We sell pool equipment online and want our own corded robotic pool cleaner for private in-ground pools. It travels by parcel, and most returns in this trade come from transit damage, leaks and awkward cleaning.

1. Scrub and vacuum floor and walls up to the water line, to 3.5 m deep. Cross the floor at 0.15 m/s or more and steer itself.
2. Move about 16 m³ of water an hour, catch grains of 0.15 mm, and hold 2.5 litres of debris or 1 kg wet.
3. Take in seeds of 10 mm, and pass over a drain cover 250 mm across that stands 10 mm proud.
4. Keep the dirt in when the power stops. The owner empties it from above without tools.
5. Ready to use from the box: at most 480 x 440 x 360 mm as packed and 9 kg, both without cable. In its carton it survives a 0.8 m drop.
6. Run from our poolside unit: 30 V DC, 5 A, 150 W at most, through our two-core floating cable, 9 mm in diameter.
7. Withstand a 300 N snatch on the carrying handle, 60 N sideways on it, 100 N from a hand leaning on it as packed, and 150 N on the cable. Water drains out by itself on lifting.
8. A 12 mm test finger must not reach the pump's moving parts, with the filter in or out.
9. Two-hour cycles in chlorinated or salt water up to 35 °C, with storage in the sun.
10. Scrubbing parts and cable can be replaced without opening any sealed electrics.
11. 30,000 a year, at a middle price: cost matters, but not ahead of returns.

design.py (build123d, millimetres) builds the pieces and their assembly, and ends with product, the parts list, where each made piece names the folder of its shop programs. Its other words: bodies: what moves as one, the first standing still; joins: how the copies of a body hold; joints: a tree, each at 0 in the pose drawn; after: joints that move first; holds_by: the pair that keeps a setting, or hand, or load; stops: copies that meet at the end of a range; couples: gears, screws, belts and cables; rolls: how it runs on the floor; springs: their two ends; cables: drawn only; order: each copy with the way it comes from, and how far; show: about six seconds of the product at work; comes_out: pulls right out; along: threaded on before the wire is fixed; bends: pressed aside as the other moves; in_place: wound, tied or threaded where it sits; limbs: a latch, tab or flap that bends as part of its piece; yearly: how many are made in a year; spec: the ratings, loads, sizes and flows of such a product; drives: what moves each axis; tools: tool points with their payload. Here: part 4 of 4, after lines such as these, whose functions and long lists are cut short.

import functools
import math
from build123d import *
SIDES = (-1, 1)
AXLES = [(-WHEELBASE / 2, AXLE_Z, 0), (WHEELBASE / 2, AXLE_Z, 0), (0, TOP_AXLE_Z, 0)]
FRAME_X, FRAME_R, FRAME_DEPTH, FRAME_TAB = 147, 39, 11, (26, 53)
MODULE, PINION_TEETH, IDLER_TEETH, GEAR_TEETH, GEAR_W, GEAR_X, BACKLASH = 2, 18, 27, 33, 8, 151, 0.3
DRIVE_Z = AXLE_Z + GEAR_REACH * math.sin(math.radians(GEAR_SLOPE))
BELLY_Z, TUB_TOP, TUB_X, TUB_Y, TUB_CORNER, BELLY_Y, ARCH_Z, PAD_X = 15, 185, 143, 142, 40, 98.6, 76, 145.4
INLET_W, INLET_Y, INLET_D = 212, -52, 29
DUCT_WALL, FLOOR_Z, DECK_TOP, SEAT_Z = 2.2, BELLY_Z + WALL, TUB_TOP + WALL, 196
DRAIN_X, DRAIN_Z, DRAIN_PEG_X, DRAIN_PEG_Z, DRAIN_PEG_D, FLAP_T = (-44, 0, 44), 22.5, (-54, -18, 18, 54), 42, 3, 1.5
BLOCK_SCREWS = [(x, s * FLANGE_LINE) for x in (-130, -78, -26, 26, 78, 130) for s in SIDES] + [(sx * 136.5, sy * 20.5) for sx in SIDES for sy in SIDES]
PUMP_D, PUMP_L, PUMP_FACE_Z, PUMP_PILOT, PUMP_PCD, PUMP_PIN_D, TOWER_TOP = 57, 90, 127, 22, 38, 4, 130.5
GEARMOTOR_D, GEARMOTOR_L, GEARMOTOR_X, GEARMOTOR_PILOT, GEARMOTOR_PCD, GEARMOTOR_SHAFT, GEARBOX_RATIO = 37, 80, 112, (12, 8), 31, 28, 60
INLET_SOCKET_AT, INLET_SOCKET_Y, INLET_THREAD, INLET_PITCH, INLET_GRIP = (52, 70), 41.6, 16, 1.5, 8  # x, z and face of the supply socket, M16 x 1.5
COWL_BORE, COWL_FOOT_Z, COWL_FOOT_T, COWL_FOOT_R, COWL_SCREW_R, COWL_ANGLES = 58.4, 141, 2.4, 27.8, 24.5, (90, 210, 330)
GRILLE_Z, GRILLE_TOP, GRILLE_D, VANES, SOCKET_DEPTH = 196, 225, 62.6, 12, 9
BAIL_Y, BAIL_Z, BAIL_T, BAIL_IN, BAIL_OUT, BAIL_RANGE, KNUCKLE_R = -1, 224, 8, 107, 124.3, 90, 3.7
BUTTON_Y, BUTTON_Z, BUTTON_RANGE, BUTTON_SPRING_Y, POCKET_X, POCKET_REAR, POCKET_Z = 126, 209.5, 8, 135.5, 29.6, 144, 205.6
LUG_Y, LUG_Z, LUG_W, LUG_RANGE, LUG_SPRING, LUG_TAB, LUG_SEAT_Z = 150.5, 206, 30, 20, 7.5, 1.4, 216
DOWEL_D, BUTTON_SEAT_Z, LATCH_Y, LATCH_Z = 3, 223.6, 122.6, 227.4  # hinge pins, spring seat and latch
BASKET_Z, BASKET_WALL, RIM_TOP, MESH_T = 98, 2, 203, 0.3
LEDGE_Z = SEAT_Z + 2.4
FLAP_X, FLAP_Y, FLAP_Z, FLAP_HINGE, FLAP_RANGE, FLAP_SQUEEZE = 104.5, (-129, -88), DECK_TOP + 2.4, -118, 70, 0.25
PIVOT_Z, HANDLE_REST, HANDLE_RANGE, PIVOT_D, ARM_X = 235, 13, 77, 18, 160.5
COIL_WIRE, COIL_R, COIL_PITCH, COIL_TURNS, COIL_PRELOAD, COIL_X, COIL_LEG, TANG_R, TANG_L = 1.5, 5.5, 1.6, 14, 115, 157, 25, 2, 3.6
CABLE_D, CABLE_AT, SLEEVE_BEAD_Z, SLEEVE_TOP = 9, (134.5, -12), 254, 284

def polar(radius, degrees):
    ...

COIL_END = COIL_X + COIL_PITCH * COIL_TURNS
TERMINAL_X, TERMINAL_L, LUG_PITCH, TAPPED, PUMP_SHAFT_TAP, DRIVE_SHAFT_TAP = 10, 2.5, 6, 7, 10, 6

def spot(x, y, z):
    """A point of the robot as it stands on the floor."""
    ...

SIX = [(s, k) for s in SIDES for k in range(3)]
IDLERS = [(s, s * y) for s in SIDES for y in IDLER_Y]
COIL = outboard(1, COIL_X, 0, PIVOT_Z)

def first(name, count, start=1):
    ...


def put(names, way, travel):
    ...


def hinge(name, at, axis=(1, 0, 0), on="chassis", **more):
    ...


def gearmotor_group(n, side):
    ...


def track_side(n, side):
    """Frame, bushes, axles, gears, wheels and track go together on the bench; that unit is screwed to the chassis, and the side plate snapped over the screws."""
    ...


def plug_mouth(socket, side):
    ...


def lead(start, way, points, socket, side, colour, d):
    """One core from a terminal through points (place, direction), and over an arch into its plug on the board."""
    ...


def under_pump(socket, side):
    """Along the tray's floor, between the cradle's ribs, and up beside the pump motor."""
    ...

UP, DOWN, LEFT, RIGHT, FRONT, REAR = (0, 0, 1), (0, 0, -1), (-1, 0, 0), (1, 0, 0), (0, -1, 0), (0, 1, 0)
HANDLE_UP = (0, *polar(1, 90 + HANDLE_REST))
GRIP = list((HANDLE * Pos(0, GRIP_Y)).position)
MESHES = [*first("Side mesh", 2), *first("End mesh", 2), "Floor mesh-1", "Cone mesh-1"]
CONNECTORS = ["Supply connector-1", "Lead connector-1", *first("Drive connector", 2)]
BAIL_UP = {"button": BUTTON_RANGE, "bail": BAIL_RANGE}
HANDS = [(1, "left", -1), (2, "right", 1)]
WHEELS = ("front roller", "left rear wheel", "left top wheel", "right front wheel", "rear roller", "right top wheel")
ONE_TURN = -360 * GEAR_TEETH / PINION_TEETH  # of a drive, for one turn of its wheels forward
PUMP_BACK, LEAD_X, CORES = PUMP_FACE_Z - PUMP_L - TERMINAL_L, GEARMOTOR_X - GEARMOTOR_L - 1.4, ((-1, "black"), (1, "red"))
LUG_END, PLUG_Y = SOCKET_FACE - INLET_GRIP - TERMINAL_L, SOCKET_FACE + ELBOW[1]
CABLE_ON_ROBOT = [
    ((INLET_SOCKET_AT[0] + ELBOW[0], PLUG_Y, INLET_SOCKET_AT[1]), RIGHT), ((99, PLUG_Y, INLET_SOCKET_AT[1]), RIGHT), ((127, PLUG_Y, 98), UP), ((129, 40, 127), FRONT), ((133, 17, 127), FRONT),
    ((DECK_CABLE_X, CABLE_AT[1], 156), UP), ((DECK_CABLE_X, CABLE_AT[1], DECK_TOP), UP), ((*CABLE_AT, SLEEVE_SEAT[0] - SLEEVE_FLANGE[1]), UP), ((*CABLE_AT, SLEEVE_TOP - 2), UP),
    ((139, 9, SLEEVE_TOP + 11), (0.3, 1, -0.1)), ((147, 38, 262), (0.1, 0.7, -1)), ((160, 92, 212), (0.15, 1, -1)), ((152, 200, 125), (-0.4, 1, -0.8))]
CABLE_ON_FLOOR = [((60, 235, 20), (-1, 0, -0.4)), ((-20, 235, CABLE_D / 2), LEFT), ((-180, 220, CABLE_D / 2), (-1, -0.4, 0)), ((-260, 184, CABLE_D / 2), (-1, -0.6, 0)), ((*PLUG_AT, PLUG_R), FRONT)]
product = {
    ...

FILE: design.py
    "joints": [
        *[hinge(f"{hand} drive", (s * GEARMOTOR_X, 0, DRIVE_Z)) for _, hand, s in HANDS],
        *[hinge(f"idler {n}", (s * GEAR_X, y, DRIVE_Z)) for n, (s, y) in enumerate(IDLERS, 1)],
        *[hinge(name, (s * FRAME_X, *AXLES[k][:2])) for name, (s, k) in zip(WHEELS, SIX)],
        hinge("impeller", (0, 0, PUMP_FACE_Z), UP),
        hinge("handle", (0, 0, PIVOT_Z), range=[0, HANDLE_RANGE]),
        {"name": "basket", "type": "slide", "on": "chassis", "moves": "basket", "at": spot(0, 0, SEAT_Z), "axis": UP, "range": [0, 140], "after": BAIL_UP, "comes_out": True, "holds_by": "hand"},
        {"name": "lid", "type": "slide", "on": "basket", "moves": "lid", "at": spot(0, 0, LEDGE_Z), "axis": UP, "range": [0, 40], "after": {**BAIL_UP, "front lug": LUG_RANGE, "rear lug": LUG_RANGE}, "comes_out": True, "holds_by": "hand"},
        hinge("bail", (0, BAIL_Y, BAIL_Z), on="lid", range=[0, BAIL_RANGE], after={"button": BUTTON_RANGE}, holds_by="hand"),
        hinge("button", (0, BUTTON_Y, BUTTON_Z), LEFT, "lid", range=[0, BUTTON_RANGE]),
        hinge("front lug", (0, -LUG_Y, LUG_Z), LEFT, "lid", range=[0, LUG_RANGE]),
        hinge("rear lug", (0, LUG_Y, LUG_Z), RIGHT, "lid", range=[0, LUG_RANGE])],
    "stops": [
        *[{"joint": "handle", "at": at, "between": [half, "Right bracket-1"]} for at, half in ((0, "Handle shell-2"), (HANDLE_RANGE, "Handle shell-1"))],
        {"joint": "basket", "at": 0, "between": ["Filter basket-1", "Deck-1"]},
        {"joint": "lid", "at": 0, "between": ["Lid-1", "Lid gasket-1"]},
        *[{"joint": "button", "at": at, "between": ["Push button-1", "Lid-1"]} for at in (0, BUTTON_RANGE)],
        *[{"joint": "bail", "at": at, "between": ["Bail-1", "Lid-1"]} for at in (0, BAIL_RANGE)],
        *[{"joint": name, "at": at, "between": [f"Lid lug-{n}", other]} for n, name in ((1, "front lug"), (2, "rear lug")) for at, other in ((0, "Filter basket-1"), (LUG_RANGE, "Lid-1"))]],
    "couples": [
        *[{"follows": f"idler {2 * n - 1}", "drive": f"{hand} drive", "ratio": -PINION_TEETH / IDLER_TEETH, "between": [f"Idler gear-{2 * n - 1}", f"Pinion-{n}"]} for n, hand, _ in HANDS],
        *[{"follows": f"idler {n}", "drive": f"idler {n - 1}", "ratio": -1, "between": [f"Idler gear-{n}", f"Idler gear-{n - 1}"]} for n in (2, 4)],
        *[{"follows": roller, "drive": f"idler {2 * n}", "ratio": -IDLER_TEETH / GEAR_TEETH, "between": [f"Wheel gear-{n}", f"Idler gear-{2 * n}"]} for n, roller in ((1, "front roller"), (2, "rear roller"))],
        *[{"follows": WHEELS[k - 1], "drive": WHEELS[geared - 1], "between": [f"Wheel-{k}", f"Wheel-{geared}"], "belt": f"Track-{n}"} for n, geared, others in ((1, 1, (2, 3)), (2, 5, (4, 6))) for k in others]],
    "rolls": {"along": FRONT, "wheels": [["front roller", "Brush-1"]], "driven_by": "front roller"},
    "limbs": [{"name": "inlet flap", "of": "Inlet flap-1", "box": [[-106, FLAP_HINGE, -1], [106, FLAP_Y[1] + 1, 3]], "at": spot(0, FLAP_HINGE, FLAP_Z + FLAP_T / 2), "axis": RIGHT, "range": [0, FLAP_RANGE]}],
    "bends": [[c, "Bail-1"] for c in first("Bail pad", 2)],
    "springs": [
        {"copy": "Handle spring-1", "from": ["chassis", list((COIL * Pos(-TANG_L, 0)).position)], "to": ["handle", list((COIL * Rot(0, 0, HANDLE_REST) * Pos(COIL_LEG, -COIL_R, COIL_END - COIL_X)).position)]},
        {"copy": "Button spring-1", "from": ["lid", spot(0, BUTTON_SPRING_Y, POCKET_Z)], "to": ["button", spot(0, BUTTON_SPRING_Y, BUTTON_SEAT_Z)]},
        *[{"copy": f"Lug spring-{n}", "from": [name, spot(0, s * (LUG_Y + LUG_SPRING), LUG_Z + LUG_TAB)], "to": ["lid", spot(0, s * (LUG_Y + LUG_SPRING), LUG_SEAT_Z)]} for n, name, s in ((1, "front lug", -1), (2, "rear lug", 1))]],
    "drives": [
        *[{"joint": f"{hand} drive", "by": [f"Drive motor-{n}", f"Drive motor shaft-{n}"], "rated": 1.6, "peak": 1.8, "speed": 480} for n, hand, _ in HANDS],
        {"joint": "impeller", "by": ["Pump motor-1", "Pump motor shaft-1"], "rated": 0.22, "peak": 0.5, "speed": 16800}],
    "tools": [{"on": "Filter basket-1", "at": spot(0, 70, BASKET_Z + BASKET_WALL), "payload_kg": 1}],
    # 30 V DC, 5 A at most, comes from the poolside control unit by the two-core floating cable, its elbow plug and the block's potted socket to J1 and the 6.3 A fuse F1. That unit's button cuts the supply, and so all drives.
    # 5 V, 20 mA, comes from regulator U1 for the controller U2, which reads three current shunts; 3.3 V, 1 mA, from U5 for the three-axis accelerometer U6, which tells floor from wall and water line.
    # Pump motor, 3 A, started softly: MOSFET Q1, J2, two cores of 0.75 mm2.
    # Left and right drive motor, 0.7 A each: H-bridges U3 and U4, which limit a stall to 0.9 A and so to about 1.8 N m, J3 and J4 (3 A), two cores of 0.5 mm2 each.
    # There are no brakes or encoders. The leads are long enough for the tray to be lowered by 50 mm and unplugged.
    "cables": [
        {"d": CABLE_D, "finish": "#9c9ca0 plastic", "through": [*[["chassis", spot(*p), list(w)] for p, w in CABLE_ON_ROBOT], *[["chassis", list(p), list(w)] for p, w in CABLE_ON_FLOOR]]},
        *[lead((x, LUG_END, INLET_SOCKET_AT[1]), FRONT, [((x, y, 61), DOWN), ((x - 8, y, 53), LEFT), ((x - 16, y, 45), DOWN), ((x - 8, y, 37), RIGHT), ((75, y, 42), (1, 0, 0.3))], "J1", -s, colour, 2.6)
          for s, colour in CORES for x, y in [(INLET_SOCKET_AT[0] + s * LUG_PITCH / 2, 22.6 - s * 1.4)]],
        *[lead((s * TERMINAL_X, 0, PUMP_BACK), DOWN, under_pump("J2", -s), "J2", -s, colour, 2.2) for s, colour in CORES],
        *[lead((-LEAD_X, s * TERMINAL_X, DRIVE_Z), DOWN, [((-LEAD_X, y, 32), DOWN), ((7 - LEAD_X, y, 25), RIGHT), *under_pump("J3", s)], "J3", s, colour, 1.8) for s, colour in CORES for y in [plug_mouth("J3", s)[1]]],
        *[lead((LEAD_X, s * TERMINAL_X, DRIVE_Z), DOWN, [((LEAD_X, 2 * s, 51), DOWN), ((LEAD_X + 7, 2 * s, 44), RIGHT), ((80, 2 * s, 44), RIGHT)], "J4", s, colour, 1.8) for s, colour in CORES]],
    "order": [
        {"put": ["Chassis-1"]}, put("Drain flap-1", REAR, 70), put("Inlet nozzle-1", UP, 210), put("Belly gasket-1", UP, 210),
        *[gearmotor_group(n, s) for n, _, s in HANDS],
        {"group": "tray", "steps": [
            {"put": ["Motor tray-1"]}, put("Control board-1", UP, 30), put(CONNECTORS, UP, 30), put(first("Board screw", 4), UP, 40),
            put("Pump pad-1", UP, 30), put("O-ring-1", UP, 20)]},
        {"group": "motor block", "steps": [
            {"put": ["Motor housing-1"]}, put("Shaft seal-1", LEFT, 30), put("Shaft seal-2", RIGHT, 30), put("Shaft seal-3", UP, 30), put("Socket washer-1", REAR, 30), put("Supply socket-1", REAR, 30),
            *[{"put": [f"@gearmotor {n}"], "path": [[-s * 26, 0, 0], [0, 0, -50]]} for n, _, s in HANDS], put(first("Mount screw", 4), DOWN, 50), put(first("Drive pin", 2), UP, 90),
            put(["Pump motor-1", "Pump motor shaft-1"], DOWN, 145), put("@tray", DOWN, 30), put(first("Flange screw", len(BLOCK_SCREWS)), UP, 150)]},
        # The two bushes centre the block between the chassis' walls before its screws are driven
        put("@motor block", UP, 210), put("Bush-7", LEFT, 30), put("Bush-8", RIGHT, 30), put(first("Block screw", 4), UP, 200),
        *[put(f"{name}-{n}", (s, 0, 0), 40) for n, _, s in HANDS for name in ("Pinion", "Pinion screw")],
        *[{"group": f"roller {n}", "steps": [{"put": [f"Roller core-{n}"]}, {"put": [f"Brush-{n}"], "in_place": "wound"}]} for n in (1, 2)],
        *track_side(1, -1), put("@roller 1", RIGHT, 310), put("@roller 2", RIGHT, 310), *track_side(2, 1),
        {"put": ["Block plug-1"], "path": [[0, 12, 0], [0, 0, 170]]}, put([*first("Body float", 2, 3), *first("Side float", 2)], UP, 130), put("Inlet duct-1", UP, 170), put("Duct gasket-1", UP, 50), put("Deck-1", UP, 50), put("Duct gasket-2", UP, 50),
        put("Pump cowl-1", UP, 90), put(first("Cowl screw", 3), UP, 90), put("Impeller-1", UP, 60), put("Impeller screw-1", UP, 50), put("Outlet grille-1", UP, 30),
        put("Body float-1", FRONT, 70), put("Body float-2", REAR, 70), put("End shell-1", FRONT, 190), put("End shell-2", REAR, 190), put(first("Deck screw", 4), UP, 60),
        {"group": "lid", "steps": [
            {"put": ["Lid-1"]}, put("Window-1", UP, 30), put(first("Bail pad", 2), UP, 30), put("Bail-1", UP, 30), put("Bail key-1", LEFT, 30), put("Bail key-2", RIGHT, 30), put("Button spring-1", UP, 40), put("Push button-1", UP, 40),
            put("Button pin-1", RIGHT, 170)]},
        {"group": "filter", "steps": [
            {"put": MESHES}, put("Filter basket-1", DOWN, 130), put("Lid gasket-1", UP, 30), put("Cone gasket-1", UP, 20), put("Inlet flap-1", UP, 40), put("Flap strip-1", UP, 40), put(first("Flap screw", 4), UP, 50),
            put("@lid", UP, 40), put(first("Lug spring", 2), DOWN, 130), *[{"put": [f"Lid lug-{n}"], "path": [[0, 0, -1.6], [0, s * 30, 0]]} for n, s in zip((1, 2), SIDES)], put(first("Lug pin", 2), RIGHT, 150)]},
        put("@filter", UP, 140),
        {"group": "handle", "steps": [
            {"put": ["Handle shell-2"]}, put([*first("Handle liner", 2), *first("Handle float", 2), "Handle spring-1"], HANDLE_UP, 50), put("Handle shell-1", HANDLE_UP, 50),
            put("Left bracket-1", RIGHT, 30), put("Right bracket-1", LEFT, 40), put("Cable sleeve-1", LEFT, 30)]},
        put("@handle", UP, 60), put(first("Bracket screw", 2), LEFT, 60), put(first("Bracket screw", 2, 3), RIGHT, 60), put("Supply plug-1", UP, 30)],
    "show": [
        {"move": {"impeller": 1440, "inlet flap": FLAP_RANGE, "left drive": ONE_TURN, "right drive": ONE_TURN}, "seconds": 1.6, "steady": True},
        {"move": {"impeller": 2160, "left drive": ONE_TURN / 2, "right drive": 1.5 * ONE_TURN}, "seconds": 0.8, "steady": True},
        {"move": {"impeller": 2880, "left drive": 0, "right drive": ONE_TURN}, "seconds": 0.8, "steady": True},
        {"move": {"handle": HANDLE_RANGE, "inlet flap": 0}, "seconds": 0.7},
        {"move": {"handle": 0, "button": BUTTON_RANGE}, "seconds": 0.7},
        {"move": {"bail": BAIL_RANGE}, "seconds": 0.7},
        {"move": {"basket": 140, "button": 0}, "seconds": 1.2}],
    # The loads: a hand that leans on the folded handle, one that snatches up the robot full of water, one that pulls the grip sideways, and the robot hauled out by its cable.
    "spec": {"grams": 8000, "volts": 30, "watts": 150, "ip": 68,
             "loads": [{"joint": "handle", "newtons": 100}, {"on": "Handle shell-1", "newtons": 300, "way": [0, *polar(1, HANDLE_REST)], "at": GRIP},
                       {"on": "Handle shell-1", "newtons": 60, "way": RIGHT, "at": GRIP}, {"on": "Cable sleeve-1", "newtons": 150, "way": UP}],
             "flows": [{"of": "water", "bar": 0.1, "in": spot(0, INLET_Y, BELLY_Z + 1), "out": spot(COWL_BORE / 3, 0, GRILLE_TOP - 3), "open": {"inlet flap": FLAP_RANGE}, "shut": {"inlet flap": 0}, "bore": 8}]},
}
